Pilots who film landscapes want a radio-flown quadcopter for long-range first-person-view flying. It must carry a pilot's camera and a separate action camera, and come home from a distance. They fly from fields in dry weather, land in grass and stones, and repair their aircraft themselves. Dealers sell it ready built and keep spares on the shelf, so a broken piece should be sold and fitted by itself.

The maker is a small builder of model aircraft and their electronics. It stocks no carbon-fibre laminate and cannot print soft plastics.

Customers already own six-cell packs (22.2 V, up to 42 × 140 × 45 mm, 500 g, XT60 plug) and action cameras of 140 g with the standard two-finger mount (3 mm fingers, M5 bolt). Video antennas screw to RP-SMA sockets. Flight electronics use the standard 30.5 mm square of M3 holes.

| Target | Value |
|---|---|
| Yearly volume | 2,000 |
| Propeller class | 7.5 inch |
| Mass with pack and action camera | at most 1,550 g |
| Payload on the top deck | 1.5 kg |
| Full thrust against weight with payload | at least 3.5 |
| Hover without payload | at least 14 min |
| Carrying case, everything fitted | 520 × 460 × 165 mm |
| Pilot's view free of propellers | 55° each side of straight ahead |
| Pilot's camera tilt | level to 30° up |
| Action camera tilt | to 25° up |
| Radio reach, open country | 10 km |
| Broken arm | replaced with hand tools, no soldering |
| Works cost without pack and action camera | at most €350, for a shop price near €700 |

**Design reasoning**

**Lift, and an open view ahead**

I start at the limits. An aircraft of 1,550 g with 1.5 kg on its deck weighs 30 N. Three and a half times that is 105 N, or 26 N a rotor. I set 29 N at full throttle as the load for motor, arm and clamp.

The view decides the plan. With the motors on a square of the same 327 mm diagonal, the front discs begin 49° off straight ahead, seen from the pilot's lens. That is too close. So I spread the front motors to 270 mm and set them back, with the rear pair 250 mm apart and 199 mm behind. From the lens at y -99 the discs now begin at 65°. The price is a gap of only 8.6 mm between front and rear blade tips.

The pack lies on top, its middle 1 mm from the middle of the four rotors. The action camera alone pulls the centre of mass about 10 mm forward, so the front rotors work harder.

**Arms that can be sold singly**

A one-piece frame has fewer screws, but one broken arm scraps it. I use four separate arms, 6 mm thick, clamped between two 3 mm plates by three screws each. Their roots butt against each other. A 2 mm top plate stands on posts, 20 mm above them. Front left and front right are the same piece turned over, and so are the rear ones. That gives two arm programs instead of four, and half the spares for a dealer to stock. Both help the cost aim.

Carbon laminate is not to be had, so I compare phenolic laminate with aluminium. At equal weight an aluminium arm is 3 mm thick. On the rear arm, 29 N acts 132.5 mm from the clamp screw, which is 3,840 N mm. Across the 11.4 mm left beside the screw hole, the 6 mm laminate bears 56 MPa and the 3 mm aluminium about 225 MPa. 7075 would bear that and be about a quarter stiffer, but it costs more and stays bent after a crash. Phenolic, good for about 100 MPa in bending, wins on price for the plates and the front arms. A front arm bears 42 MPa, 83 under sudden throttle; notch and fatigue, still to be reckoned in, may call for 7075 there too. It is routed without any mould, and its inside corners suit a 3 mm cutter, except in the windows of the upper clamping plate, which need a 2 mm one.

Its weakness is stiffness. With a modulus near 7 GPa, the 124 mm of rear arm outside the plates would rise 29 × 124³ / (3 × 7,000 × 216) = 12 mm at full throttle. So the rear arms are routed from 7075, also 6 mm thick. At 71 GPa they are ten times as stiff and rise 1.2 mm. They weigh 49 g each instead of 25 g, but every screw keeps its length. Phenolic would have to be 13 mm thick to match them.

**Motor and propeller**

On 22.2 V, a winding of 1,250 rpm per volt runs at 27,750 rpm unloaded and gives 7.6 mN m per ampere. I estimate 29 N at 20,500 rpm and 48 A, or 0.37 N m. A 1,500 rpm per volt winding would need 58 A for the same torque, beyond the 50 A that I allow each channel. The stator is 28 mm across and 9 mm high.

Fourteen magnets sit in a mild steel ring inside an aluminium bell whose open spokes let cooling air through. Two 5 × 11 × 5 ball bearings carry the hardened stainless shaft. Thrust pulls the rotor upward, and the path back to the lower bearing runs through the O-ring that preloads the pair. The rotor may therefore lift by a few tenths under power. Before release a metal shim must replace the O-ring, with a spring washer under the shaft's collar.

The three-bladed propellers are moulded in polycarbonate. The maker's moulds fill no polycarbonate wall under 1 mm, so the trailing edges are bevelled from 1 mm to a 0.5 mm land. This costs some efficiency.

Four motors at 25 A and two thirds of the pack's voltage draw 67 A, but the XT60 is good for 60 A. The speed controller therefore measures the pack's current and holds lasting draw to 60 A. It relies on moving air, which the side panels hold back; its temperature at 60 A must be worked out.

**Cameras at the nose**

Two milled 7075 cheeks, 5 mm thick with 2 mm webs, stand 23 mm apart and hold the 20 mm wide pilot's camera between silicone inserts. The upper screw is the pivot. The lower one runs in an arc slot of 6 mm radius through 35°. An aluminium bar joins the cheeks ahead of and below the lens.

The action camera hinges on a soft TPU base screwed through the top plate. At 30° up, its back passes about 6 mm from the pack's rounded top edge.

The TPU mounts cannot be printed here. At 2,000 a year moulds are reasonable, so all of them are moulded. The side panels are ABS: they keep grass out and carry six of the seven lights.

**Antennas between pack and blades**

The control dipole is 142 mm long and should stand upright. Set wholly above the propellers it would end above 180 mm, and the case allows 165. So it passes beside the rear left disc, from 4 to 146 mm above the floor. A holder on the top plate grips it above the blades, and a hook on the left panel holds it below them. At rest the tips miss its whip by 5.3 mm.

The two video antennas lean back and outward from a 45° face at the tail. Their heads reach about 127 mm up, above the pack's top at 85. The same face carries the XT60.

**Wiring, assembly and service**

The two boards sit on silicone grommets inside the 20 mm bay. The stack screws end 2 mm below the roof. Three 18 AWG wires run along the top of each arm under PVC channels, two lengths sawn from one section.

The arms go between the plates first, then posts, guards and motors. Next come the boards and their wiring, the camera cage, the tail and the side panels. The top plate closes the bay, and pack and propellers go on last.

To change an arm, the pilot takes off the pack and top plate to reach the stack nut, peels off the wire channels, undoes four motor screws and three root screws, and slides the arm out. The motor stays on its wires.

**Check against the brief**

- Mass: 1,412 g as drawn, with 500 g assumed for the pack and 140 g for the action camera. That leaves 138 g for the payload tray, the taller skids and any stronger front arms or plates, to be weighed once they are settled.
- Full thrust: 4 × 29 N against 28.6 N with payload is 4.1, for about five seconds before the current limit acts. The XT60 then carries 192 A; whether its heat calls for a shorter burst must be calculated. The thrust is an estimate, to be tested.
- Payload: missed. The lift is enough for 1.5 kg, but the pack fills the deck. Strapped onto the pack, the payload could slip off or crush the cells. Before release it needs a rigid tray over the pack, screwed to the top plate; its hold at full thrust is to be tested, and it adds weight. Two things have to be worked out first: where its legs stand, since the action camera is over the front posts, and how the top plate bears the payload's 60 N at full thrust without sinking onto the stack screws.
- Hover: about 10.5 A from 80 % of a 3.3 Ah pack gives 15 min, and less with the payload tray fitted. Additions of more than about 70 g in all, half of what the mass limit leaves, would bring it under 14 min. To be tested.
- Case: met, at about 461 × 408 × 146 mm.
- Propeller class: met, 7.5 inch.
- View: met, 65° in plan at the worst tilt. The camera's lens takes in 155°, so blade tips may still show at its edges.
- Tilt: met, 0 to 35° for the pilot's camera and 30° up for the action camera. Whether the soft hinge holds at full thrust is to be tested.
- Arm change: met, though the top has to come off.
- Grass and stones: open. A stone over 4 mm can push the dipole's whip toward the blades, so the guards need taller skids; the case leaves 19 mm.
- Coming home: GPS is fitted; the range out and back isn't shown until the cruising current is known.
- Reach: to be tested, as the metal rear arm may disturb the dipole beside it.
- Cost: not costed. The turned-over arms, the shared wire channel and the mould-free frame serve it; the 7075 in the rear arms adds to it. Before release, parts and hours must be added up against €350 and 2,000 a year.

The tight spot is the rear arm beside the dipole, where a blade that hits the whip can break and bring the aircraft down. At full throttle the end of a phenolic arm would turn up by 29 × 124² / (2 × 7,000 × 216) = 0.15 rad. That would swing the propeller, some 30 mm above the arm, about 4 mm toward the body. Full throttle that comes suddenly can double this, which is more than the 5.3 mm to the whip. The 7075 arm turns a tenth as far: the propeller swings 0.4 mm, or 0.9 mm when the throttle comes suddenly, and the whip keeps 4.4 mm. The give of plates, hook and soft holder comes on top and has to be found first. I will test this on a tether before any free flight. The front arms are still soft, so I expect to need gentle control settings. In a hard crash the stronger rear arm may crack the plates that clamp it before it bends. If a sum confirms this, the plates must be thicker. The model lacks the payload tray. Motors and electronics are unsealed, which dry weather allows.

design.py (build123d, millimetres) builds the pieces and their assembly, and ends with product, the parts list, where each made piece names the folder of its shop programs. Part 1 of 3:

FILE: design.py
"""Long-range FPV quadcopter: 7.5 inch deadcat frame, four 2809 outrunners, six-cell pack, flight camera and action camera.

The airframe's datum is the floor under the middle of the board stack. The nose points to -y, the aircraft's left to +x.
"""
import math
from functools import cache

from build123d import *


# ---------------------------------------------------------------- layers of the frame
PLATE, ARM, BAY, TOP_PLATE, PAD, THIN_PAD = 3, 6, 20, 2, 3, 2  # thicknesses, and the height of the electronics bay
Z_BELLY = 3  # underside of the bottom plate
Z_ARM = Z_BELLY + PLATE
Z_MOTOR = Z_ARM + ARM
Z_DECK = Z_MOTOR + PLATE
Z_ROOF = Z_DECK + BAY
Z_TOP = Z_ROOF + TOP_PLATE
CORNER = 1.6  # corner radius of the routed outlines
M3_CLEAR, M2_CLEAR, M16_CLEAR, M2_PILOT = 3.2, 2.4, 1.8, 1.7
PRESS_NUT_HOLE, PRESS_NUT_HIGH = 4.2, 1.5
SOFT_GRIP, BARB, BARB_HIGH = 0.2, 0.4, 0.8  # polyurethane pieces: interference round what they hold, and their barbs

# ---------------------------------------------------------------- plan of the frame, left half
FRONT_MOTOR, FRONT_SWEEP, FRONT_CLAMP = (135, -56.5), -11, 98  # motor, the arm's heading, clamp screw from the motor
REAR_MOTOR, REAR_SWEEP, REAR_CLAMP = (125, 142.5), 46, 132.5
STACK = 30.5  # standard square of M3 board holes
FRONT_POST, MID_POST, TAIL_POST = (10, -45), (10, 39), (12.5, 118)
CHEEK_EAR, CHEEK_FOOT = (17.8, -79.5), (14, -67.5)
BUZZER_Y, BUZZER_SCREW, SOUND_HOLE = -61.5, (5, -55.3), 4
PANEL_SCREW, TAIL_SCREW = (12.7, -59), (16, 133.5)
VIDEO_Y, VIDEO_SQUARE = 82, 25.5  # standard transmitter seats: 30.5, 25.5 and 20 square
VIDEO_SEATS = [(STACK, M3_CLEAR), (VIDEO_SQUARE, M16_CLEAR), (20, M2_CLEAR)]
CENTRE_HOLE, REAR_HOLE, REAR_HOLE_Y = 20, 14, 24.5
LAMP_Y, LAMP_WINDOW = -28, (7, 14)
WINGS = [(21, -42.3), (40.5, -46), (48, -42), (49, -37.5), (43, -31), (28, -28), (19, -9), (19, 9), (27, 25), (27, 30.5),
         (40.5, 44), (40.5, 52), (38, 54.5), (29.5, 54)]
ROOT_NOSE = [(3, -46.3), (6, -50), (13, -50)]
ROOT_TAIL = [(17, 41.7), (9.5, 44), (3.5, 40.5)]
COUNTER_NOSE = [(7.5, -69), (10.5, -73.5), (18, -73.5), (18, -44.5)]
BOTTOM_TAIL = [(22, 47), (19, 49), (19, 70.5), (16, 72.5), (16, 91.5), (19, 93.5), (19, 137), (13, 137), (11, 124)]
COUNTER_WINDOWS = [[(6, -37), (11, -37), (18.3, -30.5), (14.5, -23), (11, -23), (6, -29.5)],
                   [(6, 34.5), (17.5, 31), (17.5, 24), (14.5, 20.3), (10.7, 20.7), (10.3, 27.5)]]
COUNTER_SLOT, COUNTER_PORT, COUNTER_PORT_Y = 15, (13.5, 10.5), -18.5
TOP_OUTLINE = [(19, -84.5), (21.5, -82), (21.5, -61), (16, -52), (16, 31), (19, 36), (19, 45), (16, 49), (16, 100), (18.3, 104),
               (18.3, 118.5), (16, 122), (8, 122), (4, 119)]
TOP_SLOTS, TOP_SLOT_REPEAT, TOP_SLOT_X, TOP_SLOT_WIDE = [(-32, -24), (-20.5, -2), (1.5, 24)], 83.5, 5.3, 5.6
TOP_PAD, BELLY_PAD, PAD_HOLE = (30, -36, 112), (22, 12, 64), 7  # width, from y, to y

# ---------------------------------------------------------------- arms and guards, along the arm from the motor
ARM_WIDE, ROOT_WIDE, ROOT_STEP, ROOT_GAP = 12, 14.6, 5, 0.05
ARM_HEAD = [(-14.5, 6), (-9, 11.8), (8, 11.8), (12.3, 7.5), (14, -3), (21.5, -7.5), (21.5, -10.5), (15, -13.5), (-9, -11.8), (-14.5, -6)]
ROOT_WINDOW = [(0, -41), (5, -36), (5, -20), (0, -15.5)]
MOTOR_CIRCLE, SMALL_MOTOR_CIRCLE, SHAFT_HOLE = 19, 16, 6.5  # standard motor seats, four M3
GUARD_FLOOR, GUARD_WALL, GUARD_RIM, GUARD_PLAY, GUARD_FROM, GUARD_EDGE = 2, 2, 5.8, 0.1, -7, 0.7
GUARD_SKIRT, GUARD_SINK_D = 1.8, 6.2  # the motor screws' heads lie sunk in it
SKID_D, SKID_RAMP = 12.4, [(-13, 0), (-5, -4), (5, -4), (13, 0)]
PROTECTOR_WIDE, PROTECTOR_HIGH, PROTECTOR_WALL, PROTECTOR_BEVEL = 9.6, 3.8, 1, 1.2
PROTECTOR_FROM, PROTECTOR_LONG, PROTECTOR_SHORT, PROTECTOR_GAP = 24, 48, 39, 1
PHASE_WIRE, PHASE_PITCH, SLEEVE_LONG, SLEEVE_WALL = 2.2, 2.3, 8, 0.4
WIRE_LOW, WIRE_HIGH = (PHASE_WIRE + 0.1) / 2 + SLEEVE_WALL, 7  # the wires' middle above the arm: along it, and over the clamp screw

# ---------------------------------------------------------------- standoffs
POST_D, POST_THREAD, CAGE_WIDE, SPACER_D, SPACER_LONG, LEAD_IN = 5, 8, 23, 3.5, 25, 0.3

# ---------------------------------------------------------------- motor 2809, from the top of the arm
BASE_FOOT, BASE_HUB, BASE_LEG = 3.2, 15, 6
STATOR_D, STATOR_HIGH, STATOR_Z, TEETH = 28, 9, 6.5, 12
STATOR_BORE, YOKE_D, TOOTH, SHOE, SLOT_MOUTH, END_TURN = 13, 16, 2.2, 1, 1.6, 1.7
BEARING_BORE, BEARING_D, BEARING_WIDE = 5, 11, 5  # ball bearing 685
BEARING_STEP, LOWER_BEARING_Z, BEARING_PRESS, BEARING_SLIDE = 9.8, 3, 0.01, 0.01  # pressed into the base, sliding on the shaft
BEARING_SEAT, JOURNAL = BEARING_D - BEARING_PRESS, BEARING_BORE - BEARING_SLIDE
TUBE_TOP = STATOR_Z + STATOR_HIGH
UPPER_BEARING_Z = TUBE_TOP - BEARING_WIDE
AIR_GAP, MAGNET_THICK, MAGNET_HIGH, MAGNET_ARC, POLES, GLUE = 0.25, 1.2, 10, 21, 14, 0.02
RING_BORE = STATOR_D + 2 * (AIR_GAP + MAGNET_THICK + GLUE)
RING_D, RING_Z, RING_HIGH = 33.6, 4, 11.5  # its wall bears the magnets' flux at 1.9 T; its rim stands proud of the bell
RING_TOP = RING_Z + RING_HIGH
NOTCH_WIDE, NOTCH_DEEP, NOTCH_REACH, NOTCH_CORNER = 5.7, 0.8, 16.5, 1.25  # a notch in the bell spaces and stops each magnet
BELL_D, BELL_Z, BELL_SHOULDER, BELL_CROWN, BELL_CEILING = 34.6, 4.5, 18, (15.6, 19.6), (14.8, 18)
SEAT_D, SEAT_Z, SEAT_STEP, HUB_D = 14, 22, 1.5, 10
RELIEF_D, RELIEF_DEEP = 9.6, 0.7  # the seat bears on its rim, and the relief takes the vestige of the propeller's gate
SPOKES, SPOKE, VENT_RADII, VENT_CORNER = 10, 2, (8.6, 14.8), 1.1
COLLAR_D, COLLAR_HIGH, SHAFT_SEAT, SHAFT_PRESS = 6.6, 1, 5.5, 0.03
SHAFT_END, SHAFT_TOP, SHAFT_TAP = 2.2, 37, 6.5  # M5 propeller thread above, M3 below
PILOT_D, PILOT_TOP, THREAD_FROM = 5, 26, 28  # the plain shank centres the propeller, and the thread runs out above it
HUB_Z, SHAFT_STEP = TUBE_TOP + COLLAR_HIGH, SEAT_Z - 0.8

# ---------------------------------------------------------------- propeller 7.5 x 3.7 x 3
PROP_PITCH, BLADES, PROP_HUB, PROP_HIGH, PROP_BORE = 94, 3, 14, 7, 5.02
BLADE_STEEPEST, ROOT_TWIST, ROOT_FILLET = 26, 1.4, 0.9  # degrees, degrees a millimetre out from the axis, radius
BLADE_WALL, BLADE_EDGE, TAIL_BEVEL, BEVEL_REACH = 1, 0.5, 20, 2.2  # the least wall that fills, bevelled to the least land
BLADE_CAMBER = 0.04  # share of the chord
# poles of the aerofoil, from the trailing edge round the nose and back: behind the nose in chords; up in cambers, in thicknesses and in walls
AEROFOIL = [(1, 0, 0, 0.5), (0, 4, 1.3, -0.5), (-1 / 3, -16 / 3, 0, 0), (0, 4, -1.3, 0.5), (1, 0, 0, -0.5)]
HUB_DRAFT, HUB_POCKET, HUB_POCKET_CIRCLE, HUB_POCKET_DEEP = 0.6, 2, 9.6, 5  # one pocket between each two blades
# radius, chord, thickness, lead of the chord's middle, its height
BLADE = [(4, 10, 4.6, 0, 3.1), (13, 12, 3.8, 0.3, 3.6), (23, 16.5, 2.7, 0.5, 4.4), (35, 19.5, 2.2, 0.5, 4.9), (50, 18, 1.9, 0.5, 5.2),
         (65, 15, 1.7, 0.3, 5.5), (79, 11.5, 1.55, -0.3, 5.8), (89, 8, 1.4, -1.3, 6), (95.2, 4, 1.3, -2.6, 6.1)]

# ---------------------------------------------------------------- camera cage, in y and z
CHEEK, CHEEK_WEB, EAR_D, EAR_HIGH, FOOT_THREAD = 5, 2, 7, 4.5, 4
CAGE_BAR_AT, CAGE_NOSE = (-102.5, 7), 4
CHEEK_OUTLINE = [(-92, 37), (-84.7, 37), (-84.7, 35), (-61.8, 35), (-61.8, 30.5), (-65.3, 28.5), (-65.3, 21.5), (-61.8, 20), (-61.8, 15),
                 (-73.7, 15), (-73.7, 11), (-80, 3), (-102.5, 3), (-105.3, 9.8), (-97.5, 17), (-97.3, 28.5)]
CHEEK_RECESS = [(-90, 33), (-85, 33), (-82.5, 30.5), (-69.5, 30.5), (-69.5, 22), (-77.5, 18), (-77.5, 12.5), (-82, 7), (-97.5, 7), (-97.5, 11.5),
                (-94, 15.5), (-94, 27.5)]
CHEEK_WINDOWS = [[(-97.5, 7), (-82, 7), (-79, 10.7), (-79.5, 14.2), (-94.5, 13.5), (-97.5, 10.5)],
                 [(-80.3, 30.5), (-69.5, 30.5), (-69.5, 22), (-79.5, 18.5)]]
CAMERA_PIVOT, CAMERA_SCREWS, CAMERA_RANGE, CAMERA_TILT = (-85.5, 25.5), 6, 35, 20
PEAR_R, INSERT_LIP, INSERT_PROUD = 3.2, 1.2, 0.2
CAMERA_WIDE, CAMERA_DEEP, LENS_D, LENS_REACH, GLASS_D = 20, 12, 17.5, 14, 13
BEZEL_D, LENS_RING = 14.6, 4  # the step round the glass, and the front ring's length

# ---------------------------------------------------------------- action camera on its standard three-finger hinge
HINGE, HINGE_R, FINGER, FINGER_SLOT, FINGERS_WIDE, HINGE_BORE = (-72, 48), 7.5, 3, 3.1, 21.2, 5.2
ACTION_RANGE, ACTION_TILT, BASE_THICK, BASE_RAMP_Y, BOLT_SINK, NUT_SINK = (-66, 30), 25, 2.5, -55, 2, 4
BOLT_SEAT, NUT_POCKET = 10, 7.6  # the pocket grips the nut's 8 mm flats
BASE_OUTLINE = [(19, -84.5), (21.5, -82), (21.5, -74.5), (15, -68), (15, -42.5), (12.5, -40), (6.5, -40), (4.5, -50)]
ACTION_WIDE, ACTION_HIGH, ACTION_FRONT, ACTION_BACK, ACTION_Z, ACTION_CORNER = 68, 50, -12, 15, 9, 5
FINS, FIN, FIN_PITCH, FIN_PROUD, FIN_BACK = 11, 2.4, 4.1, 3, -2
SCREEN, SCREEN_AT, HOOD, HOOD_REACH = (24, 25), (-16, 36), 34, 7
FIN_SCREWS, FIN_SCREW_D = [(-16.5, 52.5), (-20.5, 20), (-12.5, 17), (-4.5, 17)], 3
DOOR, DOOR_Y, DOOR_GRIP = (19, 39), 3, (16, 2.2)

# ---------------------------------------------------------------- side panels, in y and z
PANEL_WALL, PANEL_LEVELS = 1.6, (21.5, 29, Z_ROOF)
# y, then the outer face's x at the three levels
PANEL_ROWS = [(-50, 18.2, 18.2, 18.2), (-46, 17.4, 17.4, 17.4), (-36, 17.4, 17.4, 17.4), (-18, 25.6, 21.6, 19.2), (-9, 23, 21.6, 21.6),
              (9, 23, 21.6, 21.6), (18, 25.6, 21.6, 19.2), (31, 17.4, 17.4, 17.4), (43, 17.4, 17.4, 17.4), (46, 18.8, 18.8, 18.8)]
PANEL_FRONT_X, PANEL_WAIST_X, PANEL_REAR_X = PANEL_ROWS[0][1], PANEL_ROWS[4][1], PANEL_ROWS[-1][1]
PANEL_OUTLINE = [(-63, 34.9), (-63, 29), (-67, 29), (-67, 24), (-63, 21.5), (-63, 15), (-33, 15), (-31, 19.6), (-15, 19.6), (-11, 15), (-8.5, 15),
                 (-8.5, 11.5), (-5.5, 8.5), (5.5, 8.5), (8.5, 11.5), (8.5, 15), (11, 15), (15, 19.6), (29, 19.6), (31, 15), (47, 15), (47, 6), (69, 6),
                 (69, 13), (91, 13), (91, 8), (93, 6), (120, 6), (125, 12), (126, 20), (134, 30), (134, 41), (127, 41), (123, 34.9), (95, 34.9),
                 (93, 33.3), (71, 33.3), (69, 34.9), (22, 34.9), (20, 33.3), (-2, 33.3), (-4, 34.9)]
ARMOUR, ARMOUR_BEVEL = 1.2, 30
PANEL_ARMOUR = [[(49, 6.5), (56.5, 6.5), (56.5, 11), (60.5, 15), (68.5, 15), (68.5, 31), (65, 31), (49, 16.5)],
                [(58, 6.5), (68.5, 6.5), (68.5, 13.5), (61, 13.5), (58, 10.5)],
                [(94, 15), (103, 15), (119.5, 30), (119.5, 34.4), (101, 34.4), (94, 26)],
                [(94, 6.5), (108.5, 6.5), (108.5, 13.5), (94, 13.5)],
                [(111.5, 6.5), (119.7, 6.5), (124.5, 12.2), (125.4, 20), (122.5, 20), (111.5, 11)],
                [(122, 28), (128.5, 24.5), (133.5, 30.2), (133.5, 40.5), (127.3, 40.5), (122, 32.5)]]
NOSE_ARMOUR = [(-62.5, 34.4), (-62.5, 22), (-58, 22), (-51, 26), (-51, 34.4)]
PANEL_SLITS = [((-34, 32.5), (-32, 29.5)), ((-30.7, 32.5), (-26, 25.5)), ((-26, 25.5), (-22, 25.5)), ((22.5, 31), (20, 25)), ((26.3, 32), (24.6, 28.5)),
               ((50.5, 21), (58.5, 28.3)), ((107, 16), (115.5, 23.7))]
NOSE_HOLE, NOSE_HOLE_D = (-56.5, 29), 2.5
SLIT, USB_WINDOW, USB_Z = 1.3, (13, 7), 28  # passes the 12.35 x 6.5 grip of a USB-C plug
BOSS_FACE, BOSS_Z, BOSS_CORNER, BOSS_PROUD = (16, 12.4), 15.2, 3, 2.4
EYE_D, EYE_HIGH, EYE_Z, TAB_D, DRAFT = 8, 3, 30.3, 5, 1
LIGHT_SEATS, LIGHT_X = [((-29, 28.5), 0), ((56, 25.5), 0), ((109.5, 19.4), -90)], 14  # y, z and turn of the light boards behind the slits
LIGHT_BOARD, LIGHT_PADS, LIGHT_PEGS, PEG_D, PEG_HOLE, PEG_SEAT = (17, 7, 1), 2.6, 12, 1.6, 1.8, 3
DIFFUSER_LIP, DIFFUSER_FLANGE, DIFFUSER_POST = 1, 1, 1.5

# ---------------------------------------------------------------- tail
SLOPE_AT, SLOPE, SLOPE_WALL, SLOPE_FROM, SLOPE_TO, SLOPE_RETURN = (133, 38), 45, 3.5, -8, 26, 6  # the face of power socket and antennas
TAIL_WALL, TAIL_SLEEVE_D, TAIL_FOOT_D, TAIL_FOOT_HIGH = 2.5, 8.4, 6, 7
SCREW_PAD_DEEP = 5.5
SCREW_PAD = [(-5, -SLOPE_WALL), (-2.5, -SCREW_PAD_DEEP), (2.5, -SCREW_PAD_DEEP), (2.5, -SLOPE_WALL)]
TAIL_SIDE = [(123, EYE_Z), (120, EYE_Z), (120, 6), (140, 6), (143, 8), (160, 8), (162.5, 11), (162.5, 16), (160, 19.6)]
SPACER_AT, SPACER_PITCH, GPS_TILT, GPS, GPS_HIGH, GPS_Y, GPS_Z, GPS_FLOOR, GPS_LUG = (157, 13), 10, 20, 18, 6, 5.5, 5, 2, 4
GPS_SHOULDER = GPS_HIGH - 2
SPACERS = [SPACER_AT, (SPACER_AT[0] - SPACER_PITCH, SPACER_AT[1])]
GPS_SIDE = [(-6, 11), (-6, 1.2), (-13.5, -1.5), (-11.3, -7.5), (-1.6, -4), (4, -4), (17, 3), (17, 11)]
XT60, XT60_FLANGE, XT60_SCREWS, XT60_HIGH, XT60_POLES, XT60_WALL = (15.8, 8.1), (27, 2), 21, 8, 7.2, 1.1  # XT60 panel plug
COWL_WALL, COWL_SKIRT, COWL_TO, COWL_BOSS, COWL_RIB_PITCH, COWL_PLAY, COWL_DRAFT = 1.5, 5, 7.7, 4.4, 4, 0.2, 0.7
COWL_FRONT, COWL_FILLET, COWL_END_LEAN = SLOPE_FROM - 0.6, COWL_WALL / 2, 4  # its round corners clear the tail mount's; the open end leans, in degrees
SMA_D, SMA_HEX, SMA_X, SMA_Y, SMA_NUT, SMA_REACH = 6.35, 8, 7.5, 17, 2, 7  # RP-SMA, 1/4-36
SMA_POCKET, SMA_POCKET_DEEP = 7.9, 2  # it keeps the socket's hexagon from turning
SMA_PAD = [(SMA_Y - 9, -SLOPE_WALL), (SMA_Y - 6.5, -SLOPE_WALL - SMA_POCKET_DEEP), (SMA_Y + 6.5, -SLOPE_WALL - SMA_POCKET_DEEP), (SMA_Y + 6.5, -SLOPE_WALL)]
ANTENNA_LONG, ANTENNA_BEND, ANTENNA_DROOP, ANTENNA_HEAD, ANTENNA_STEM = 138, 13.5, 13, (15.5, 17), 3.8
TRAY_Y, TRAY_HIGH, TRAY_WALL, TRAY_EAR, RECEIVER = 103.5, 5.2, 1.2, 1.6, (12, 17, 4)
DIPOLE_X, DIPOLE_Z, DIPOLE_HALF, DIPOLE_BODY, DIPOLE_WHIP, DIPOLE_TIP = 26.5, 75, 71, (6, 24), 1.8, (4, 13)
HOLDER_FOOT, HOLDER_POST, HOLDER_WIDE, HOLDER_PRONG, HOLDER_REACH, HOLDER_EYE, CLIP_MOUTH = 2.5, (16.8, 22.5), 8.4, 3, 33.5, 3.5, 1.2
HOLDER_KEY, HOLDER_GUSSET = 1.9, 2.5  # a lip over the top plate's edge; a gusset under the lower prong
HOOK, HOOK_Z, HOOK_SEAT = (6, 3), 30, (DIPOLE_WHIP + 0.2, DIPOLE_WHIP - 0.3)

# ---------------------------------------------------------------- electronics
BOARD, BOARD_THICK, BOARD_CORNER, BOARD_HOLE = 37, 1.6, 3, 4
ESC_WIDE, ESC_LONG, ESC_EAR, ESC_TAB, ESC_TAB_WIDE, ESC_SOCKET_Y = 41.5, 49, 7.1, 34, 24, -15
MOTOR_PAD, MOTOR_PAD_SPREAD = 5.4, 35  # radius about the stack's screw, and angle from pad to pad
BATTERY_PAD, BATTERY_PAD_X = ESC_TAB - 4.2, 4.8  # from the board's middle
GROMMET_D, GROMMET_FLANGE = 5.6, 2.2
GROMMET_HIGH = 2 * GROMMET_FLANGE + BOARD_THICK
Z_STACK = Z_DECK + PRESS_NUT_HIGH
Z_ESC = Z_STACK + GROMMET_FLANGE
Z_FC = Z_ESC + GROMMET_HIGH
VIDEO_SOCKET_X, RECEIVER_SOCKET_X, SOCKET_PITCH, SOCKET_HIGH, SOCKET_INSET = -4.3, 4.9, 1, 2.9, 3.3  # JST SH sockets
PAIR_SOCKET_X = 9  # two-way sockets at its front edge: the panels' lights above, buzzer and belly light below
VIDEO, VIDEO_HIGH = 33.5, 13
FILTER, FILTER_Y, CAPACITOR_D = (22, 17, 14), 54, 10
BUZZER_D, BUZZER_HIGH, BUZZER_RING, BUZZER_RING_HIGH, BUZZER_EAR = 9.6, 5, 12.6, 7, (5, 5)
BUZZER_PITCH, BUZZER_PIN, THIN_WIRE = 5, 2, 0.8

# ---------------------------------------------------------------- battery and straps
PACK, PACK_Y, PACK_CORNER, CELLS = (42, 140, 45), 42, 3, 6
Z_PACK = Z_TOP + PAD
STRAP_YS, STRAP_WIDE, STRAP_THICK, STRAP_SKEW, STRAP_END = (9, 82), 20, 1.4, 10, (26, 20.5)
SEAM, SEAM_DEEP, SEAM_INSET = 0.5, 0.3, 1.5  # the stitching along both edges
BUCKLE_Z, BUCKLE_SPAN, BUCKLE_WIRE = 65, 13, 2
BUCKLE_X = PACK[0] / 2 + STRAP_THICK + BUCKLE_WIRE / 2
LEAD_D, LEAD_X, LEAD_Y = 4.6, 6, 106
BALANCE_Z, BALANCE_BEND, BALANCE_RISE, BALANCE_WIRE, BALANCE_PLUG = 81, 16, 35, 1.2, (19.8, 7.5, 4)

UP = (Align.CENTER, Align.CENTER, Align.MIN)
DOWN = (Align.CENTER, Align.CENTER, Align.MAX)
SIDES = (1, -1)


# ================================================================ helpers
def both(*points):
    """The points and their mirror images."""
    return [(side * x, y) for x, y in points for side in SIDES]


def whole(half):
    """A symmetric outline from its left half."""
    return [*half, *[(-x, y) for x, y in reversed(half)]]


def square(side, y=0):
    return both((side / 2, y - side / 2), (side / 2, y + side / 2))


def turned(origin, angle, u, v=0):
    """The point u along and v across a line that leaves origin at angle."""
    c, s = math.cos(math.radians(angle)), math.sin(math.radians(angle))
    return origin[0] + u * c - v * s, origin[1] + u * s + v * c


def shape(points, radius=0, plane=Plane.XY):
    """A polygon with rounded corners, lying in plane."""
    if sum(a[0] * b[1] - a[1] * b[0] for a, b in zip(points, [*points[1:], points[0]])) < 0:
        points = points[::-1]
    with BuildSketch(plane) as sketch:
        Polygon(*points, align=None)
        if radius:
            fillet(sketch.vertices(), radius)
    return sketch.sketch


def profile(points):
    """A half section (radius, z) to revolve about Z."""
    return shape(points, plane=Plane.XZ)


CLAMP_SCREWS = both(turned(FRONT_MOTOR, FRONT_SWEEP, -FRONT_CLAMP), turned(REAR_MOTOR, REAR_SWEEP, -REAR_CLAMP))
MOTOR_SCREWS = [turned((0, 0), 45 + 90 * k, MOTOR_CIRCLE / 2) for k in range(4)]


def make_bottom_plate():
    with BuildPart() as plate:
        with BuildSketch():
            add(shape(whole(ROOT_NOSE + WINGS + BOTTOM_TAIL), CORNER))
            with Locations((0, REAR_HOLE_Y)):
                Circle(REAR_HOLE / 2, mode=Mode.SUBTRACT)
            with Locations((0, LAMP_Y)):
                RectangleRounded(*LAMP_WINDOW, CORNER, mode=Mode.SUBTRACT)  # takes the light diffuser
        extrude(amount=PLATE)
        with Locations(*square(STACK), *CLAMP_SCREWS, *both(FRONT_POST, MID_POST, TAIL_POST)):
            Hole(M3_CLEAR / 2)
        with Locations(*both(TAIL_SCREW)):
            Hole(M2_CLEAR / 2)
        for side, d in VIDEO_SEATS:
            with Locations(*square(side, VIDEO_Y)):
                Hole(d / 2)
    return plate.part


def make_counter_plate():
    with BuildPart() as plate:
        with BuildSketch() as centre:
            Circle(CENTRE_HOLE / 2)
            Rectangle(CENTRE_HOLE + 2, COUNTER_SLOT, mode=Mode.INTERSECT)
            fillet(centre.vertices().filter_by(lambda v: abs(v.Y) > 1), CORNER)
        with BuildSketch(mode=Mode.PRIVATE) as outline:
            add(shape(whole(COUNTER_NOSE + WINGS + ROOT_TAIL), CORNER))
            add(centre.sketch, mode=Mode.SUBTRACT)
            with Locations((0, REAR_HOLE_Y)):
                Circle(REAR_HOLE / 2, mode=Mode.SUBTRACT)
            with Locations((0, COUNTER_PORT_Y)):
                RectangleRounded(*COUNTER_PORT, CORNER, mode=Mode.SUBTRACT)
            for window in COUNTER_WINDOWS:
                for side in SIDES:
                    add(shape([(side * x, y) for x, y in window], 1.1), mode=Mode.SUBTRACT)
        extrude(outline.sketch, amount=PLATE)
        with Locations(*square(STACK), *CLAMP_SCREWS):
            Hole(PRESS_NUT_HOLE / 2)
        with Locations(*both(FRONT_POST, MID_POST, CHEEK_FOOT)):
            Hole(M3_CLEAR / 2)
        with Locations(*both(BUZZER_SCREW, PANEL_SCREW)):
            Hole(M2_CLEAR / 2)
        with Locations((0, BUZZER_Y)):
            Hole(SOUND_HOLE / 2)
    return plate.part


def top_slots():
    """Two groups of six slots with blunt points."""
    w, point = TOP_SLOT_WIDE / 2, 1.8
    with BuildSketch() as slots:
        for y0, y1 in TOP_SLOTS:
            with Locations(*both((TOP_SLOT_X, 0), (TOP_SLOT_X, TOP_SLOT_REPEAT))):
                add(shape([(0, y0), (w, y0 + point), (w, y1 - point), (0, y1), (-w, y1 - point), (-w, y0 + point)], CORNER))
    return slots.sketch


def make_top_plate():
    with BuildPart() as plate:
        with BuildSketch():
            add(shape(whole(TOP_OUTLINE), CORNER))
            add(top_slots(), mode=Mode.SUBTRACT)
        extrude(amount=TOP_PLATE)
        with Locations(*both(CHEEK_EAR, FRONT_POST, MID_POST, TAIL_POST)):
            Hole(M3_CLEAR / 2)
    return plate.part


def arm(motor, sweep, clamp, hand, before, after, holes, ports):
    """An arm: its root butts against its neighbours, its head carries the motor and a horn."""
    step = ROOT_STEP - clamp
    head = ARM_HEAD if hand > 0 else [(u, -v) for u, v in reversed(ARM_HEAD)]
    beam = [(step, ROOT_WIDE / 2), (step + 3, ARM_WIDE / 2), *head, (step + 3, -ARM_WIDE / 2), (step, -ROOT_WIDE / 2)]
    with BuildPart() as part:
        with BuildSketch():
            add(shape([*before, *[turned(motor, sweep, u, v) for u, v in beam], *after], CORNER))
            for y, d in ports:
                with Locations((0, y)):
                    Circle(d / 2, mode=Mode.SUBTRACT)
            with Locations(Location(motor, sweep)):
                with PolarLocations((MOTOR_CIRCLE + SMALL_MOTOR_CIRCLE) / 4, 4, start_angle=45):
                    SlotCenterToCenter((MOTOR_CIRCLE - SMALL_MOTOR_CIRCLE) / 2, M3_CLEAR, mode=Mode.SUBTRACT)
        extrude(amount=ARM)
        with Locations(*holes, turned(motor, sweep, -clamp)):
            Hole(M3_CLEAR / 2)
        with Locations(motor):
            Hole(SHAFT_HOLE / 2)
    return part.part


def make_front_arm():
    g, waist = ROOT_GAP, WINGS[6][0]
    window = [(max(x, g), y) for x, y in ROOT_WINDOW]
    return arm(FRONT_MOTOR, FRONT_SWEEP, FRONT_CLAMP, 1, [(g, -g), (waist, -g), WINGS[6], WINGS[5]],
               [WINGS[0], *ROOT_NOSE[::-1], (g, ROOT_NOSE[0][1]), *window], [(STACK / 2, -STACK / 2), FRONT_POST], [(0, CENTRE_HOLE)])


def make_rear_arm():
    g, waist = ROOT_GAP, WINGS[7][0]
    return arm(REAR_MOTOR, REAR_SWEEP, REAR_CLAMP, -1, [(g, g), (g, ROOT_TAIL[-1][1]), *ROOT_TAIL[::-1]],
               [WINGS[9], WINGS[8], WINGS[7], (waist, g)], [(STACK / 2, STACK / 2), MID_POST], [(0, CENTRE_HOLE), (REAR_HOLE_Y, REAR_HOLE)])


def make_top_pad():
    wide, y0, y1 = TOP_PAD
    with BuildPart() as pad:
        with BuildSketch():
            with Locations((0, (y0 + y1) / 2)):
                RectangleRounded(wide, y1 - y0, 3)
            add(top_slots(), mode=Mode.SUBTRACT)
            for side in SIDES:  # room for the middle screws' heads
                with Locations((side * (MID_POST[0] + PAD_HOLE / 2), MID_POST[1])):
                    SlotCenterToCenter(PAD_HOLE, PAD_HOLE, mode=Mode.SUBTRACT)
        extrude(amount=PAD)
    return pad.part


def make_belly_pad():
    wide, y0, y1 = BELLY_PAD
    with BuildPart() as pad:
        with BuildSketch():
            with Locations((0, (y0 + y1) / 2)):
                RectangleRounded(wide, y1 - y0, 3)
            with Locations((0, REAR_HOLE_Y)):
                Circle(REAR_HOLE / 2, mode=Mode.SUBTRACT)
            with Locations(*both(MID_POST)):
                Circle(PAD_HOLE / 2, mode=Mode.SUBTRACT)
        extrude(amount=THIN_PAD)
    return pad.part


def post(long, d=POST_D, thread=3, core=2.5):
    """A round standoff, drilled through and tapped from both ends."""
    with BuildPart() as part:
        Cylinder(d / 2, long, align=UP)
        chamfer(part.edges().filter_by(GeomType.CIRCLE), LEAD_IN)
        Hole(core / 2)
        with Locations((0, 0, 0), (0, 0, long - POST_THREAD)):
            Cylinder(thread / 2, POST_THREAD, align=UP, mode=Mode.SUBTRACT)
    return part.part


def make_standoff():
    return post(BAY)


def make_tail_standoff():
    return post(Z_ROOF - Z_ARM)


def make_cage_bar():
    return post(CAGE_WIDE)


def make_tail_spacer():
    return post(SPACER_LONG, SPACER_D, 2, 1.6)


# ================================================================ arm fittings
def guard_outline(grow):
    with BuildSketch() as outline:
        add(shape(ARM_HEAD, CORNER))
        offset(amount=grow)
    return outline.sketch


@cache
def make_guard():
    """Bumper and skid under an arm's head; z = 0 is the arm's underside."""
    with BuildPart() as guard:
        extrude(guard_outline(GUARD_PLAY + GUARD_WALL).moved(Pos(0, 0, GUARD_RIM)), amount=-GUARD_RIM - GUARD_FLOOR - GUARD_SKIRT)
        chamfer(guard.edges().group_by(Axis.Z)[0] + guard.edges().group_by(Axis.Z)[-1], GUARD_EDGE)
        extrude(guard_outline(GUARD_PLAY), amount=GUARD_RIM, mode=Mode.SUBTRACT)
        with Locations((GUARD_FROM, 0, 0)):  # open toward the arm
            Box(20, 40, GUARD_RIM, align=(Align.MAX, Align.CENTER, Align.MIN), mode=Mode.SUBTRACT)
        with Locations((0, 0, -GUARD_FLOOR)):
            Cone(SKID_D / 2 - 1.2, SKID_D / 2, Z_ARM - GUARD_FLOOR, align=DOWN)
        extrude(shape([(u, z - GUARD_FLOOR) for u, z in SKID_RAMP], plane=Plane.XZ), amount=3, both=True)
        with Locations(*[(x, y, -GUARD_FLOOR) for x, y in MOTOR_SCREWS]):
            Hole(M3_CLEAR / 2)
            Cylinder(GUARD_SINK_D / 2, GUARD_SKIRT, align=DOWN, mode=Mode.SUBTRACT)
        Hole(SHAFT_HOLE / 2)
    return guard.part


def make_mirrored_guard():
    with BuildPart() as guard:
        add(mirror(make_guard(), Plane.XZ, mode=Mode.PRIVATE))
    return guard.part


def protector_section():
    w, h, t, b = PROTECTOR_WIDE / 2, PROTECTOR_HIGH, PROTECTOR_WALL, PROTECTOR_BEVEL
    inner = b - 0.6 * t
    return [(w, 0), (w, h - b), (w - b, h), (b - w, h), (-w, h - b), (-w, 0), (t - w, 0), (t - w, h - t - inner),
            (t - w + inner, h - t), (w - t - inner, h - t), (w - t, h - t - inner), (w - t, 0)]


def protector(long):
    with BuildPart() as channel:
        extrude(shape(protector_section(), plane=Plane.YZ), amount=long)
    return channel.part


def make_wire_protector():
    return protector(PROTECTOR_LONG)


def make_short_wire_protector():
    return protector(PROTECTOR_SHORT)


def make_lead_sleeve():
    """Heat-shrink over the three phase wires."""
    high = PHASE_WIRE + 0.1
    with BuildPart() as sleeve:
        with BuildSketch(Plane.YZ):
            SlotCenterToCenter(2 * PHASE_PITCH, high + 2 * SLEEVE_WALL)
            SlotCenterToCenter(2 * PHASE_PITCH, high, mode=Mode.SUBTRACT)
        extrude(amount=SLEEVE_LONG / 2, both=True)
    return sleeve.part


# ================================================================ motor
def make_motor_base():
    tube, seat, c = STATOR_BORE / 2 - GLUE, BEARING_SEAT / 2, LEAD_IN
    lower_stop = LOWER_BEARING_Z + BEARING_WIDE
    with BuildPart() as base:
        with BuildSketch() as legs:
            Circle(BASE_HUB / 2 + 0.5)
            for angle in (45, -45):
                SlotCenterToCenter(MOTOR_CIRCLE, BASE_LEG, rotation=angle)
            fillet(legs.vertices().filter_by(lambda v: math.hypot(v.X, v.Y) < BASE_HUB / 2 + 0.6), 2.5)
        extrude(amount=BASE_FOOT)
        revolve(profile([(0, 0), (BASE_HUB / 2, 0), (BASE_HUB / 2, STATOR_Z), (tube, STATOR_Z), (tube, TUBE_TOP - c), (tube - c, TUBE_TOP), (0, TUBE_TOP)]))
        revolve(profile([(0, 0), (seat + c, 0), (seat, c), (seat, lower_stop), (BEARING_STEP / 2, lower_stop), (BEARING_STEP / 2, UPPER_BEARING_Z),
                         (seat, UPPER_BEARING_Z), (seat, TUBE_TOP - c), (seat + c, TUBE_TOP), (0, TUBE_TOP)]), mode=Mode.SUBTRACT)
        with Locations(*MOTOR_SCREWS):
            Hole(3 / 2)  # M3
    return base.part


def bell_vent():
    """One window between two spokes, about +x."""
    inner, outer = VENT_RADII
    with BuildSketch() as vent:
        Circle(outer)
        Circle(inner, mode=Mode.SUBTRACT)
        apex = (SPOKE / 2 / math.sin(math.pi / SPOKES), 0)
        add(shape([apex, turned(apex, -180 / SPOKES, outer), turned(apex, 180 / SPOKES, outer)]), mode=Mode.INTERSECT)
        fillet(vent.vertices().filter_by(lambda v: abs(v.Y) > 0.1), VENT_CORNER)
    return vent.sketch


def bell_notch():
    """The seat of one magnet's upper end, about +x."""
    with BuildSketch() as notch:
        with Locations((NOTCH_REACH, 0)):
            RectangleRounded(4, NOTCH_WIDE, NOTCH_CORNER, align=(Align.MAX, Align.CENTER))
    return notch.sketch


def make_motor_bell():
    skirt, bore, c = RING_D / 2 + GLUE, SHAFT_SEAT / 2, LEAD_IN
    with BuildPart() as bell:
        revolve(profile([(skirt, BELL_Z + c), (skirt + c, BELL_Z), (BELL_D / 2, BELL_Z), (BELL_D / 2, BELL_SHOULDER), BELL_CROWN, (SEAT_D / 2, SEAT_Z - SEAT_STEP),
                         (SEAT_D / 2, SEAT_Z), (bore, SEAT_Z), (bore, HUB_Z + c), (bore + c, HUB_Z), (HUB_D / 2, HUB_Z), (HUB_D / 2, BELL_CEILING[1]),
                         BELL_CEILING, (BELL_CEILING[0], RING_TOP), (skirt, RING_TOP)]))
        with Locations((0, 0, SEAT_Z)):
            Cylinder(RELIEF_D / 2, RELIEF_DEEP, align=DOWN, mode=Mode.SUBTRACT)
        with BuildSketch(Plane.XY.offset(RING_TOP)):
            with PolarLocations(0, POLES):
                add(bell_notch())
        extrude(amount=NOTCH_DEEP, mode=Mode.SUBTRACT)
        with BuildSketch(Plane.XY.offset(BELL_CEILING[1])):
            with PolarLocations(0, SPOKES):
                add(bell_vent())
        extrude(amount=SEAT_Z, mode=Mode.SUBTRACT)
    return bell.part


def make_flux_ring():
    with BuildPart() as ring:
        with Locations((0, 0, RING_Z)):
            Cylinder(RING_D / 2, RING_HIGH, align=UP)
        Hole(RING_BORE / 2)
    return ring.part


def make_motor_shaft():
    """Journal for two bearings, collar, press seat for the bell, the propeller's pilot and its M5 thread."""
    r, journal, seat, c = PILOT_D / 2, JOURNAL / 2, (SHAFT_SEAT + SHAFT_PRESS) / 2, LEAD_IN
    with BuildPart() as shaft:
        revolve(profile([(0, SHAFT_END), (journal - c, SHAFT_END), (journal, SHAFT_END + c), (journal, TUBE_TOP), (COLLAR_D / 2, TUBE_TOP), (COLLAR_D / 2, HUB_Z), (seat, HUB_Z),
                         (seat, SHAFT_STEP), (r, SEAT_Z), (r, SHAFT_TOP - 2 * c), (r - 2 * c, SHAFT_TOP), (0, SHAFT_TOP)]))
        with Locations((0, 0, SHAFT_END)):
            Cylinder(3 / 2, SHAFT_TAP, align=UP, mode=Mode.SUBTRACT)  # M3
            Cylinder(2.5 / 2, SHAFT_TAP + 1.5, align=UP, mode=Mode.SUBTRACT)
    return shaft.part


def make_stator_core():
    with BuildPart() as core:
        with BuildSketch(Plane.XY.offset(STATOR_Z)):
            Circle(STATOR_D / 2)
            Circle(STATOR_D / 2 - SHOE, mode=Mode.SUBTRACT)
            with PolarLocations(STATOR_D / 2, TEETH, start_angle=180 / TEETH):
                Rectangle(3 * SHOE, SLOT_MOUTH, mode=Mode.SUBTRACT)
            with PolarLocations((STATOR_D - SHOE) / 4, TEETH):
                Rectangle((STATOR_D - SHOE) / 2, TOOTH)
            Circle(YOKE_D / 2)
            Circle(STATOR_BORE / 2, mode=Mode.SUBTRACT)
        extrude(amount=STATOR_HIGH)
    return core.part


def make_stator_winding():
    inner, outer, middle = YOKE_D / 2 + 0.4, STATOR_D / 2 - SHOE - 0.4, STATOR_Z + STATOR_HIGH / 2
    with BuildPart() as coil:
        for r in (inner, outer):
            with BuildSketch(Plane.YZ.offset(r)):
                with Locations((0, middle)):
                    RectangleRounded(2 * r * math.tan(math.pi / TEETH) - 0.4, STATOR_HIGH + 2 * END_TURN, 1.6)
        loft()
        with Locations((0, 0, middle)):
            Box(STATOR_D, TOOTH, STATOR_HIGH, mode=Mode.SUBTRACT)
    with BuildPart() as winding:
        with BuildSketch(Plane.XY.offset(STATOR_Z - END_TURN + 0.2)):
            Circle(inner + 1)
            Circle(inner - 0.3, mode=Mode.SUBTRACT)
        extrude(amount=1)
        with PolarLocations(0, TEETH):
            add(coil.part)
    return winding.part


def make_magnet():
    inner, z = STATOR_D / 2 + AIR_GAP, RING_TOP + NOTCH_DEEP - MAGNET_HIGH
    with BuildPart() as magnet:
        revolve(profile([(inner, z), (inner + MAGNET_THICK, z), (inner + MAGNET_THICK, z + MAGNET_HIGH), (inner, z + MAGNET_HIGH)]), revolution_arc=MAGNET_ARC)
    return magnet.part


def ring(bore, d, high):
    with BuildPart() as part:
        Cylinder(d / 2, high, align=UP)
        Hole(bore / 2)
    return part.part


def make_bearing_inner_ring():
    return ring(BEARING_BORE, 6.9, BEARING_WIDE)


def make_bearing_outer_ring():
    with BuildPart() as outer:
        add(ring(7.2, BEARING_D, BEARING_WIDE))
        chamfer(outer.edges().filter_by(GeomType.CIRCLE).group_by(SortBy.RADIUS)[-1], LEAD_IN)
    return outer.part


def make_o_ring():
    with BuildPart() as seal:
        Torus(BEARING_BORE / 2 + 0.5, 0.5)
    return seal.part


def make_shaft_washer():
    return ring(3.2, 7, 0.5)


# ================================================================ propellers
def on_blade(row, behind, cambers):
    """y and z of a point that lies behind a blade's nose, in chords, and above its chord."""
    r, chord, _, lead, high = row
    angle = min(math.degrees(math.atan(PROP_PITCH / (2 * math.pi * r))), BLADE_STEEPEST, ROOT_TWIST * r)
    return turned((lead, high), angle, (0.5 - behind) * chord, cambers * BLADE_CAMBER * chord)


def blade_section(row):
    """A cambered aerofoil: round nose, thickest at a third of the chord."""
    poles = [Vector(on_blade(row, behind, cambers)) + (0, up * row[2] + walls * BLADE_WALL) for behind, cambers, up, walls in AEROFOIL]
    with BuildSketch(Plane.YZ.offset(row[0])) as section:
        with BuildLine():
            Bezier(*poles)
            Line(poles[-1], poles[0])
        make_face()
    return section.sketch


def tail_bevel(row, side):
    """The wedge that thins one face toward the trailing edge; it runs out before the thick root."""
    r, chord, thick = row[:3]
    lift, points = BLADE_EDGE / 2 + max(thick - 3, 0) / 2, []
    for ahead, more in ((-0.3, 0), (BEVEL_REACH, 0), (-0.3, 2)):
        behind = 1 - ahead / chord
        y, z = on_blade(row, behind, 4 * behind * (1 - behind))
        points.append((y, z + side * (lift + more + ahead * math.tan(math.radians(TAIL_BEVEL)))))
    return shape(points, plane=Plane.YZ.offset(r))


@cache
def make_ccw_propeller():
    with BuildPart() as blade:
        loft([blade_section(row) for row in BLADE])
    with BuildPart() as bevels:
        for side in SIDES:
            loft([tail_bevel(row, side) for row in BLADE[1:]])
    with BuildPart() as propeller:
        draft = PROP_HIGH * math.tan(math.radians(HUB_DRAFT))
        Cylinder(PROP_HUB / 2, PROP_HIGH, align=UP, rotation=(0, 0, 180 / BLADES))
        with PolarLocations(0, BLADES):
            add(blade.part)
        fillet(propeller.edges(Select.NEW).filter_by(lambda e: e.length > PROP_HUB), ROOT_FILLET)
        with PolarLocations(0, BLADES):
            add(bevels.part, mode=Mode.SUBTRACT)
        Cone(PROP_BORE / 2, PROP_BORE / 2 + draft, PROP_HIGH, align=UP, mode=Mode.SUBTRACT)  # its narrow end sits on the shaft's pilot
        with Locations((0, 0, PROP_HIGH)):
            with PolarLocations(HUB_POCKET_CIRCLE / 2, BLADES, start_angle=180 / BLADES):
                Cone(HUB_POCKET / 2 - draft, HUB_POCKET / 2, HUB_POCKET_DEEP, align=DOWN, mode=Mode.SUBTRACT)
    return propeller.part


def make_cw_propeller():
    with BuildPart() as propeller:
        add(mirror(make_ccw_propeller(), Plane.XZ, mode=Mode.PRIVATE))
    return propeller.part


def make_propeller_nut():
    """Flanged M5 lock nut, DIN 6926."""
    with BuildPart() as nut:
        with BuildSketch():
            RegularPolygon(8 / 2, 6, major_radius=False)
        extrude(amount=5.2)
        revolve(profile([(0, 0), (5.9, 0), (5.9, 1), (3.9, 1.9), (3.9, 6.3), (3.2, 7.1), (0, 7.1)]))
        Hole(5 / 2)
    return nut.part


# ================================================================ camera cage
def pear(grow=0):
    """The insert's outline: the pivot at the origin, the slot below it."""
    ends = [turned((0, 0), -90 + side * CAMERA_RANGE / 2, CAMERA_SCREWS) for side in SIDES]
    with BuildSketch() as outline:
        add(shape([(0, 0), *ends]))
        offset(amount=PEAR_R + grow)
    return outline.sketch


def cheek_outline():
    with BuildSketch() as outline:
        add(shape(CHEEK_OUTLINE))
        with Locations(CAGE_BAR_AT):
            Circle(CAGE_NOSE)
        fillet(outline.vertices().filter_by(lambda v: CAGE_BAR_AT[0] + 1 < v.X < -90 or v.Y < Z_DECK - 1 and v.X > -90), 4)
        fillet(outline.vertices().filter_by(lambda v: -66 < v.X < -64), CORNER)
        for y, z in (CHEEK_OUTLINE[2], CHEEK_OUTLINE[9]):  # reliefs for the plates' edges
            way = 1 if z > Z_DECK else -1
            with Locations((y + 0.75, z + 0.75 * way)):
                Circle(1.1, mode=Mode.SUBTRACT)
    return outline.sketch

@cache
def make_left_cheek():
    inner, (ear_x, ear_y) = Plane.YZ.offset(CAGE_WIDE / 2), CHEEK_EAR
    with BuildPart() as cheek:
        extrude(inner * cheek_outline(), amount=CHEEK)
        extrude(shape(CHEEK_RECESS, CORNER, inner.offset(CHEEK_WEB)), amount=CHEEK, mode=Mode.SUBTRACT)
        with BuildSketch(Plane.XY.offset(Z_ROOF - EAR_HIGH)):
            with Locations(CHEEK_EAR):
                Circle(EAR_D / 2)
                Rectangle(ear_x - CAGE_WIDE / 2, EAR_D, align=(Align.MAX, Align.CENTER))
        extrude(amount=EAR_HIGH)
        with BuildSketch(inner):
            for window in CHEEK_WINDOWS:
                add(shape(window, CORNER))
            with Locations(Location(CAMERA_PIVOT, -CAMERA_RANGE / 2)):
                add(pear())
            with Locations(CAGE_BAR_AT):
                Circle(M3_CLEAR / 2)
        extrude(amount=CHEEK, mode=Mode.SUBTRACT)
        with Locations((ear_x, ear_y, Z_ROOF)):
            Cylinder(3 / 2, EAR_HIGH, align=DOWN, mode=Mode.SUBTRACT)  # M3
        with Locations((*CHEEK_FOOT, Z_DECK)):
            Cylinder(3 / 2, FOOT_THREAD, align=UP, mode=Mode.SUBTRACT)  # M3
            Cylinder(2.5 / 2, FOOT_THREAD + 1, align=UP, mode=Mode.SUBTRACT)
    return cheek.part


def make_right_cheek():
    with BuildPart() as cheek:
        add(mirror(make_left_cheek(), Plane.YZ, mode=Mode.PRIVATE))
    return cheek.part


INSERT_FLANGE = (CAGE_WIDE - CAMERA_WIDE) / 2
INSERT_THICK = INSERT_FLANGE + CHEEK_WEB + INSERT_PROUD


def make_camera_insert():
    """z = 0 lies on the camera's side."""
    with BuildPart() as insert:
        extrude(pear(INSERT_LIP), amount=INSERT_FLANGE)
        extrude(pear(), amount=INSERT_THICK)
        with BuildSketch():
            Circle(1.05)
            with BuildLine(mode=Mode.PRIVATE) as track:
                CenterArc((0, 0), CAMERA_SCREWS, -90 - CAMERA_RANGE / 2, CAMERA_RANGE)
            SlotArc(track.wire(), 2.1)
        extrude(amount=INSERT_THICK, mode=Mode.SUBTRACT)
    return insert.part


LENS_PLANE = Plane.XZ.shift_origin((0, 0, -CAMERA_SCREWS / 2))


def make_flight_camera():
    """The origin is its pivot."""
    with BuildPart() as camera:
        with BuildSketch(LENS_PLANE):
            RectangleRounded(CAMERA_WIDE, CAMERA_WIDE - 1, 4)
        extrude(amount=CAMERA_DEEP / 2, both=True)
        chamfer(camera.edges().group_by(Axis.Y)[0] + camera.edges().group_by(Axis.Y)[-1], 1)
        with BuildSketch(LENS_PLANE):
            Circle(LENS_D / 2)
        extrude(amount=LENS_REACH)
        chamfer(camera.edges().group_by(Axis.Y)[0], 0.8)
        with BuildSketch(LENS_PLANE.offset(LENS_REACH)):
            Circle(GLASS_D / 2)
        extrude(amount=-1.5, mode=Mode.SUBTRACT)
        with BuildSketch(LENS_PLANE.offset(LENS_REACH)):
            Circle(BEZEL_D / 2)
        extrude(amount=-0.4, mode=Mode.SUBTRACT)
        with BuildSketch(LENS_PLANE.offset(LENS_REACH - LENS_RING)):  # seam behind the front ring
            Circle(LENS_D / 2)
            Circle(LENS_D / 2 - 0.5, mode=Mode.SUBTRACT)
        extrude(amount=-0.6, mode=Mode.SUBTRACT)
        with Locations(*[(side * (CAMERA_WIDE / 2 - 1.5), 0, z) for side in SIDES for z in (0, -CAMERA_SCREWS)]):
            Cylinder(2 / 2, 3, rotation=(0, 90, 0), mode=Mode.SUBTRACT)  # M2
    return camera.part


def make_flight_camera_lens():
    with BuildPart() as lens:
        with BuildSketch(Plane.XY.offset(-CAMERA_SCREWS / 2)):
            with BuildLine():
                Polyline((0, -LENS_REACH - 1), (0, 1.5 - LENS_REACH), (GLASS_D / 2, 1.5 - LENS_REACH), (GLASS_D / 2, 0.7 - LENS_REACH))
                TangentArc((0, -LENS_REACH - 1), (GLASS_D / 2, 0.7 - LENS_REACH), tangent=(1, 0))
            make_face()
        revolve(axis=Axis((0, 0, -CAMERA_SCREWS / 2), (0, 1, 0)))
    return lens.part


# ================================================================ action camera
def make_action_camera_base():
    """z = 0 lies on the top plate."""
    y, z, half = HINGE[0], HINGE[1] - Z_TOP, FINGERS_WIDE / 2
    with BuildPart() as base:
        with BuildSketch(Plane.YZ):
            with Locations((y, z)):
                Circle(HINGE_R)
            add(shape([(y - HINGE_R - 1, 0), (BASE_RAMP_Y, 0), (BASE_RAMP_Y, BASE_THICK), turned((y, z), 42, HINGE_R), turned((y, z), 175, HINGE_R)]))
        extrude(amount=half, both=True)
        with Locations(*both(((FINGER + FINGER_SLOT) / 2, y))):
            Box(FINGER_SLOT, 6 * HINGE_R, 2 * z, align=UP, mode=Mode.SUBTRACT)
        extrude(shape(whole(BASE_OUTLINE), CORNER), amount=BASE_THICK)
        with Locations(*both(CHEEK_EAR, FRONT_POST)):
            Hole(M3_CLEAR / 2)
        with Locations(Plane.YZ.offset(half)):
            with Locations((y, z)):
                CounterBoreHole(HINGE_BORE / 2, BOLT_SEAT / 2, BOLT_SINK, FINGERS_WIDE)
        with BuildSketch(Plane.YZ.offset(-half)):
            with Locations((y, z)):
                RegularPolygon(NUT_POCKET / 2, 6, major_radius=False, rotation=30)  # holds the M5 nut
        extrude(amount=NUT_SINK, mode=Mode.SUBTRACT)
    return base.part


def action_case(grow=0):
    """The action camera's outline from the front; the origin is the hinge."""
    with BuildSketch() as case:
        with Locations((0, ACTION_Z + ACTION_HIGH / 2)):
            RectangleRounded(ACTION_WIDE + 2 * grow, ACTION_HIGH + 2 * grow, ACTION_CORNER + grow)
    return case.sketch


HOOD_AT = ((ACTION_WIDE - HOOD) / 2, ACTION_Z + ACTION_HIGH - HOOD / 2)
FIN_XS = [-ACTION_WIDE / 2 + 3 + k * FIN_PITCH for k in range(FINS)]


@cache
def make_action_camera():
    front, side = Plane.XZ.offset(-ACTION_FRONT), Plane.YZ.offset(ACTION_WIDE / 2)
    with BuildPart() as camera:
        extrude(front * action_case(), amount=ACTION_FRONT - ACTION_BACK)
        fillet(camera.edges().group_by(Axis.Y)[0] + camera.edges().group_by(Axis.Y)[-1], 1.5)
        with BuildSketch(front.offset(-2)):
            with Locations(HOOD_AT):
                RectangleRounded(HOOD + 1, HOOD + 1, ACTION_CORNER + 2)
        extrude(amount=HOOD_REACH + 2)
        chamfer(camera.edges().group_by(Axis.Y)[0], 1)
        with BuildSketch(front.offset(HOOD_REACH)):
            with Locations(HOOD_AT):
                RectangleRounded(HOOD - 3.5, HOOD - 3.5, ACTION_CORNER)
        extrude(amount=-0.6, mode=Mode.SUBTRACT)
        with BuildSketch(side.offset(-1)):  # side door
            with Locations((DOOR_Y, ACTION_Z + ACTION_HIGH / 2)):
                RectangleRounded(*DOOR, 1)
        extrude(amount=1.8)
        with BuildSketch(side.offset(0.8)):  # finger grips at its ends
            with Locations((DOOR_Y, ACTION_Z + ACTION_HIGH / 2)):
                with GridLocations(0, DOOR[1] - 2 * DOOR_GRIP[1], 1, 2):
                    SlotOverall(*DOOR_GRIP)
        extrude(amount=-1.5, mode=Mode.SUBTRACT)
        with BuildSketch(side.offset(0.8)):  # mode button
            with Locations((DOOR_Y, ACTION_Z + ACTION_HIGH / 2 + 1)):
                Circle(4)
                Circle(3.4, mode=Mode.SUBTRACT)
        extrude(amount=-0.4, mode=Mode.SUBTRACT)
        with BuildSketch(front):  # microphone
            with Locations((HOOD_AT[0] - 1, ACTION_Z + 12)):
                Circle(1.3)
        extrude(amount=-1.5, mode=Mode.SUBTRACT)
        with BuildSketch(front):  # heads of the cage's screws
            with Locations(*FIN_SCREWS):
                Circle(FIN_SCREW_D / 2)
                RegularPolygon(FIN_SCREW_D / 4, 6, mode=Mode.SUBTRACT)
        extrude(amount=FIN_PROUD - 1)
    return camera.part


def make_action_camera_lens():
    with BuildPart() as glass:
        with BuildSketch(Plane.XZ.offset(HOOD_REACH - ACTION_FRONT)):
            with Locations(HOOD_AT):
                RectangleRounded(HOOD - 3.5, HOOD - 3.5, ACTION_CORNER)
        extrude(amount=-0.6)
    return glass.part


def make_action_camera_fins():
    nose = Plane.XZ.offset(FIN_PROUD - ACTION_FRONT)
    right = FIN_XS[-1] + FIN / 2
    with BuildPart() as fins:
        extrude(nose * action_case(1.4), amount=ACTION_FRONT - FIN_PROUD - FIN_BACK)
        fillet(fins.edges().group_by(Axis.Y)[0], 2.5)
        split(bisect_by=Plane.YZ.offset(right), keep=Keep.BOTTOM)
        with Locations(*[(x + FIN_PITCH / 2, FIN_BACK - 2, ACTION_Z + ACTION_HIGH / 2) for x in FIN_XS[:-1]]):
            Box(FIN_PITCH - FIN, 30, ACTION_HIGH + 10, align=(Align.CENTER, Align.MAX, Align.CENTER), mode=Mode.SUBTRACT)
        with BuildSketch(nose):
            with Locations(SCREEN_AT):
                Rectangle(*SCREEN)
            with Locations(HOOD_AT):
                Rectangle(HOOD + 1, HOOD + 1)
            with Locations(*FIN_SCREWS):
                Circle(FIN_SCREW_D / 2 + 0.2)
        extrude(amount=-FIN_PROUD - 2, mode=Mode.SUBTRACT)
        for side in SIDES:
            with BuildSketch(Plane.YZ.offset(side * (FINGER + FINGER_SLOT) / 2)):
                Circle(HINGE_R)
                Rectangle(2 * HINGE_R, ACTION_Z, align=(Align.CENTER, Align.MIN))
                Circle(HINGE_BORE / 2, mode=Mode.SUBTRACT)
            extrude(amount=FINGER_SLOT / 2, both=True)
        add(make_action_camera(), mode=Mode.SUBTRACT)
    return fins.part


# ================================================================ side panels
def panel_skin(outer, inner, reach=0):
    """The faceted wall, from outer to inner below its outer face; it runs on past the panel's outline by reach."""
    rows = [(-70 - reach, *PANEL_ROWS[0][1:]), *PANEL_ROWS, (140 + reach, *PANEL_ROWS[-1][1:])]
    levels = [(-reach, 1), *zip(PANEL_LEVELS, (1, 2, 3)), (45 + reach, 3)]
    sections = [Wire.make_polygon([(r[k] - outer, r[0], z) for r in rows] + [(r[k] - inner, r[0], z) for r in reversed(rows)]) for z, k in levels]
    with BuildPart() as skin:
        add(Solid.make_loft(sections, ruled=True))
    return skin.part


def panel_lug(at, d, z, high):
    """A drafted lug that reaches in from the wall and ends round about at."""
    x, y = at
    with BuildPart() as lug:
        with BuildSketch(Plane.YZ.offset(PANEL_REAR_X)):
            with Locations((y, z + high / 2)):
                Rectangle(2 * d, high)
        extrude(amount=x - d - PANEL_REAR_X, taper=DRAFT)
        with BuildSketch():
            with Locations(at):
                Circle(d / 2)
            add(shape([turned(at, 92, d / 2), turned(at, -92, d / 2), turned(turned(at, -92, d / 2), -2, 12), turned(turned(at, 92, d / 2), 2, 12)]))
        extrude(amount=Z_TOP, mode=Mode.INTERSECT)
    return lug.part


PANEL_EYES = [(FRONT_POST, EYE_Z), (FRONT_POST, Z_DECK + 1), (MID_POST, EYE_Z), (MID_POST, Z_DECK + 1), (TAIL_POST, EYE_Z)]
PANEL_PEGS = [turned(seat, angle, side * LIGHT_PEGS / 2) for seat, angle in LIGHT_SEATS for side in SIDES]


def panel_boss(inset):
    w, h, c = BOSS_FACE[0] / 2 - inset, BOSS_FACE[1] / 2 - inset, BOSS_CORNER - 0.6 * inset
    return [(y, BOSS_Z + z) for y, z in whole([(w - c, -h), (w, c - h), (w, h - c), (w - c, h)])]
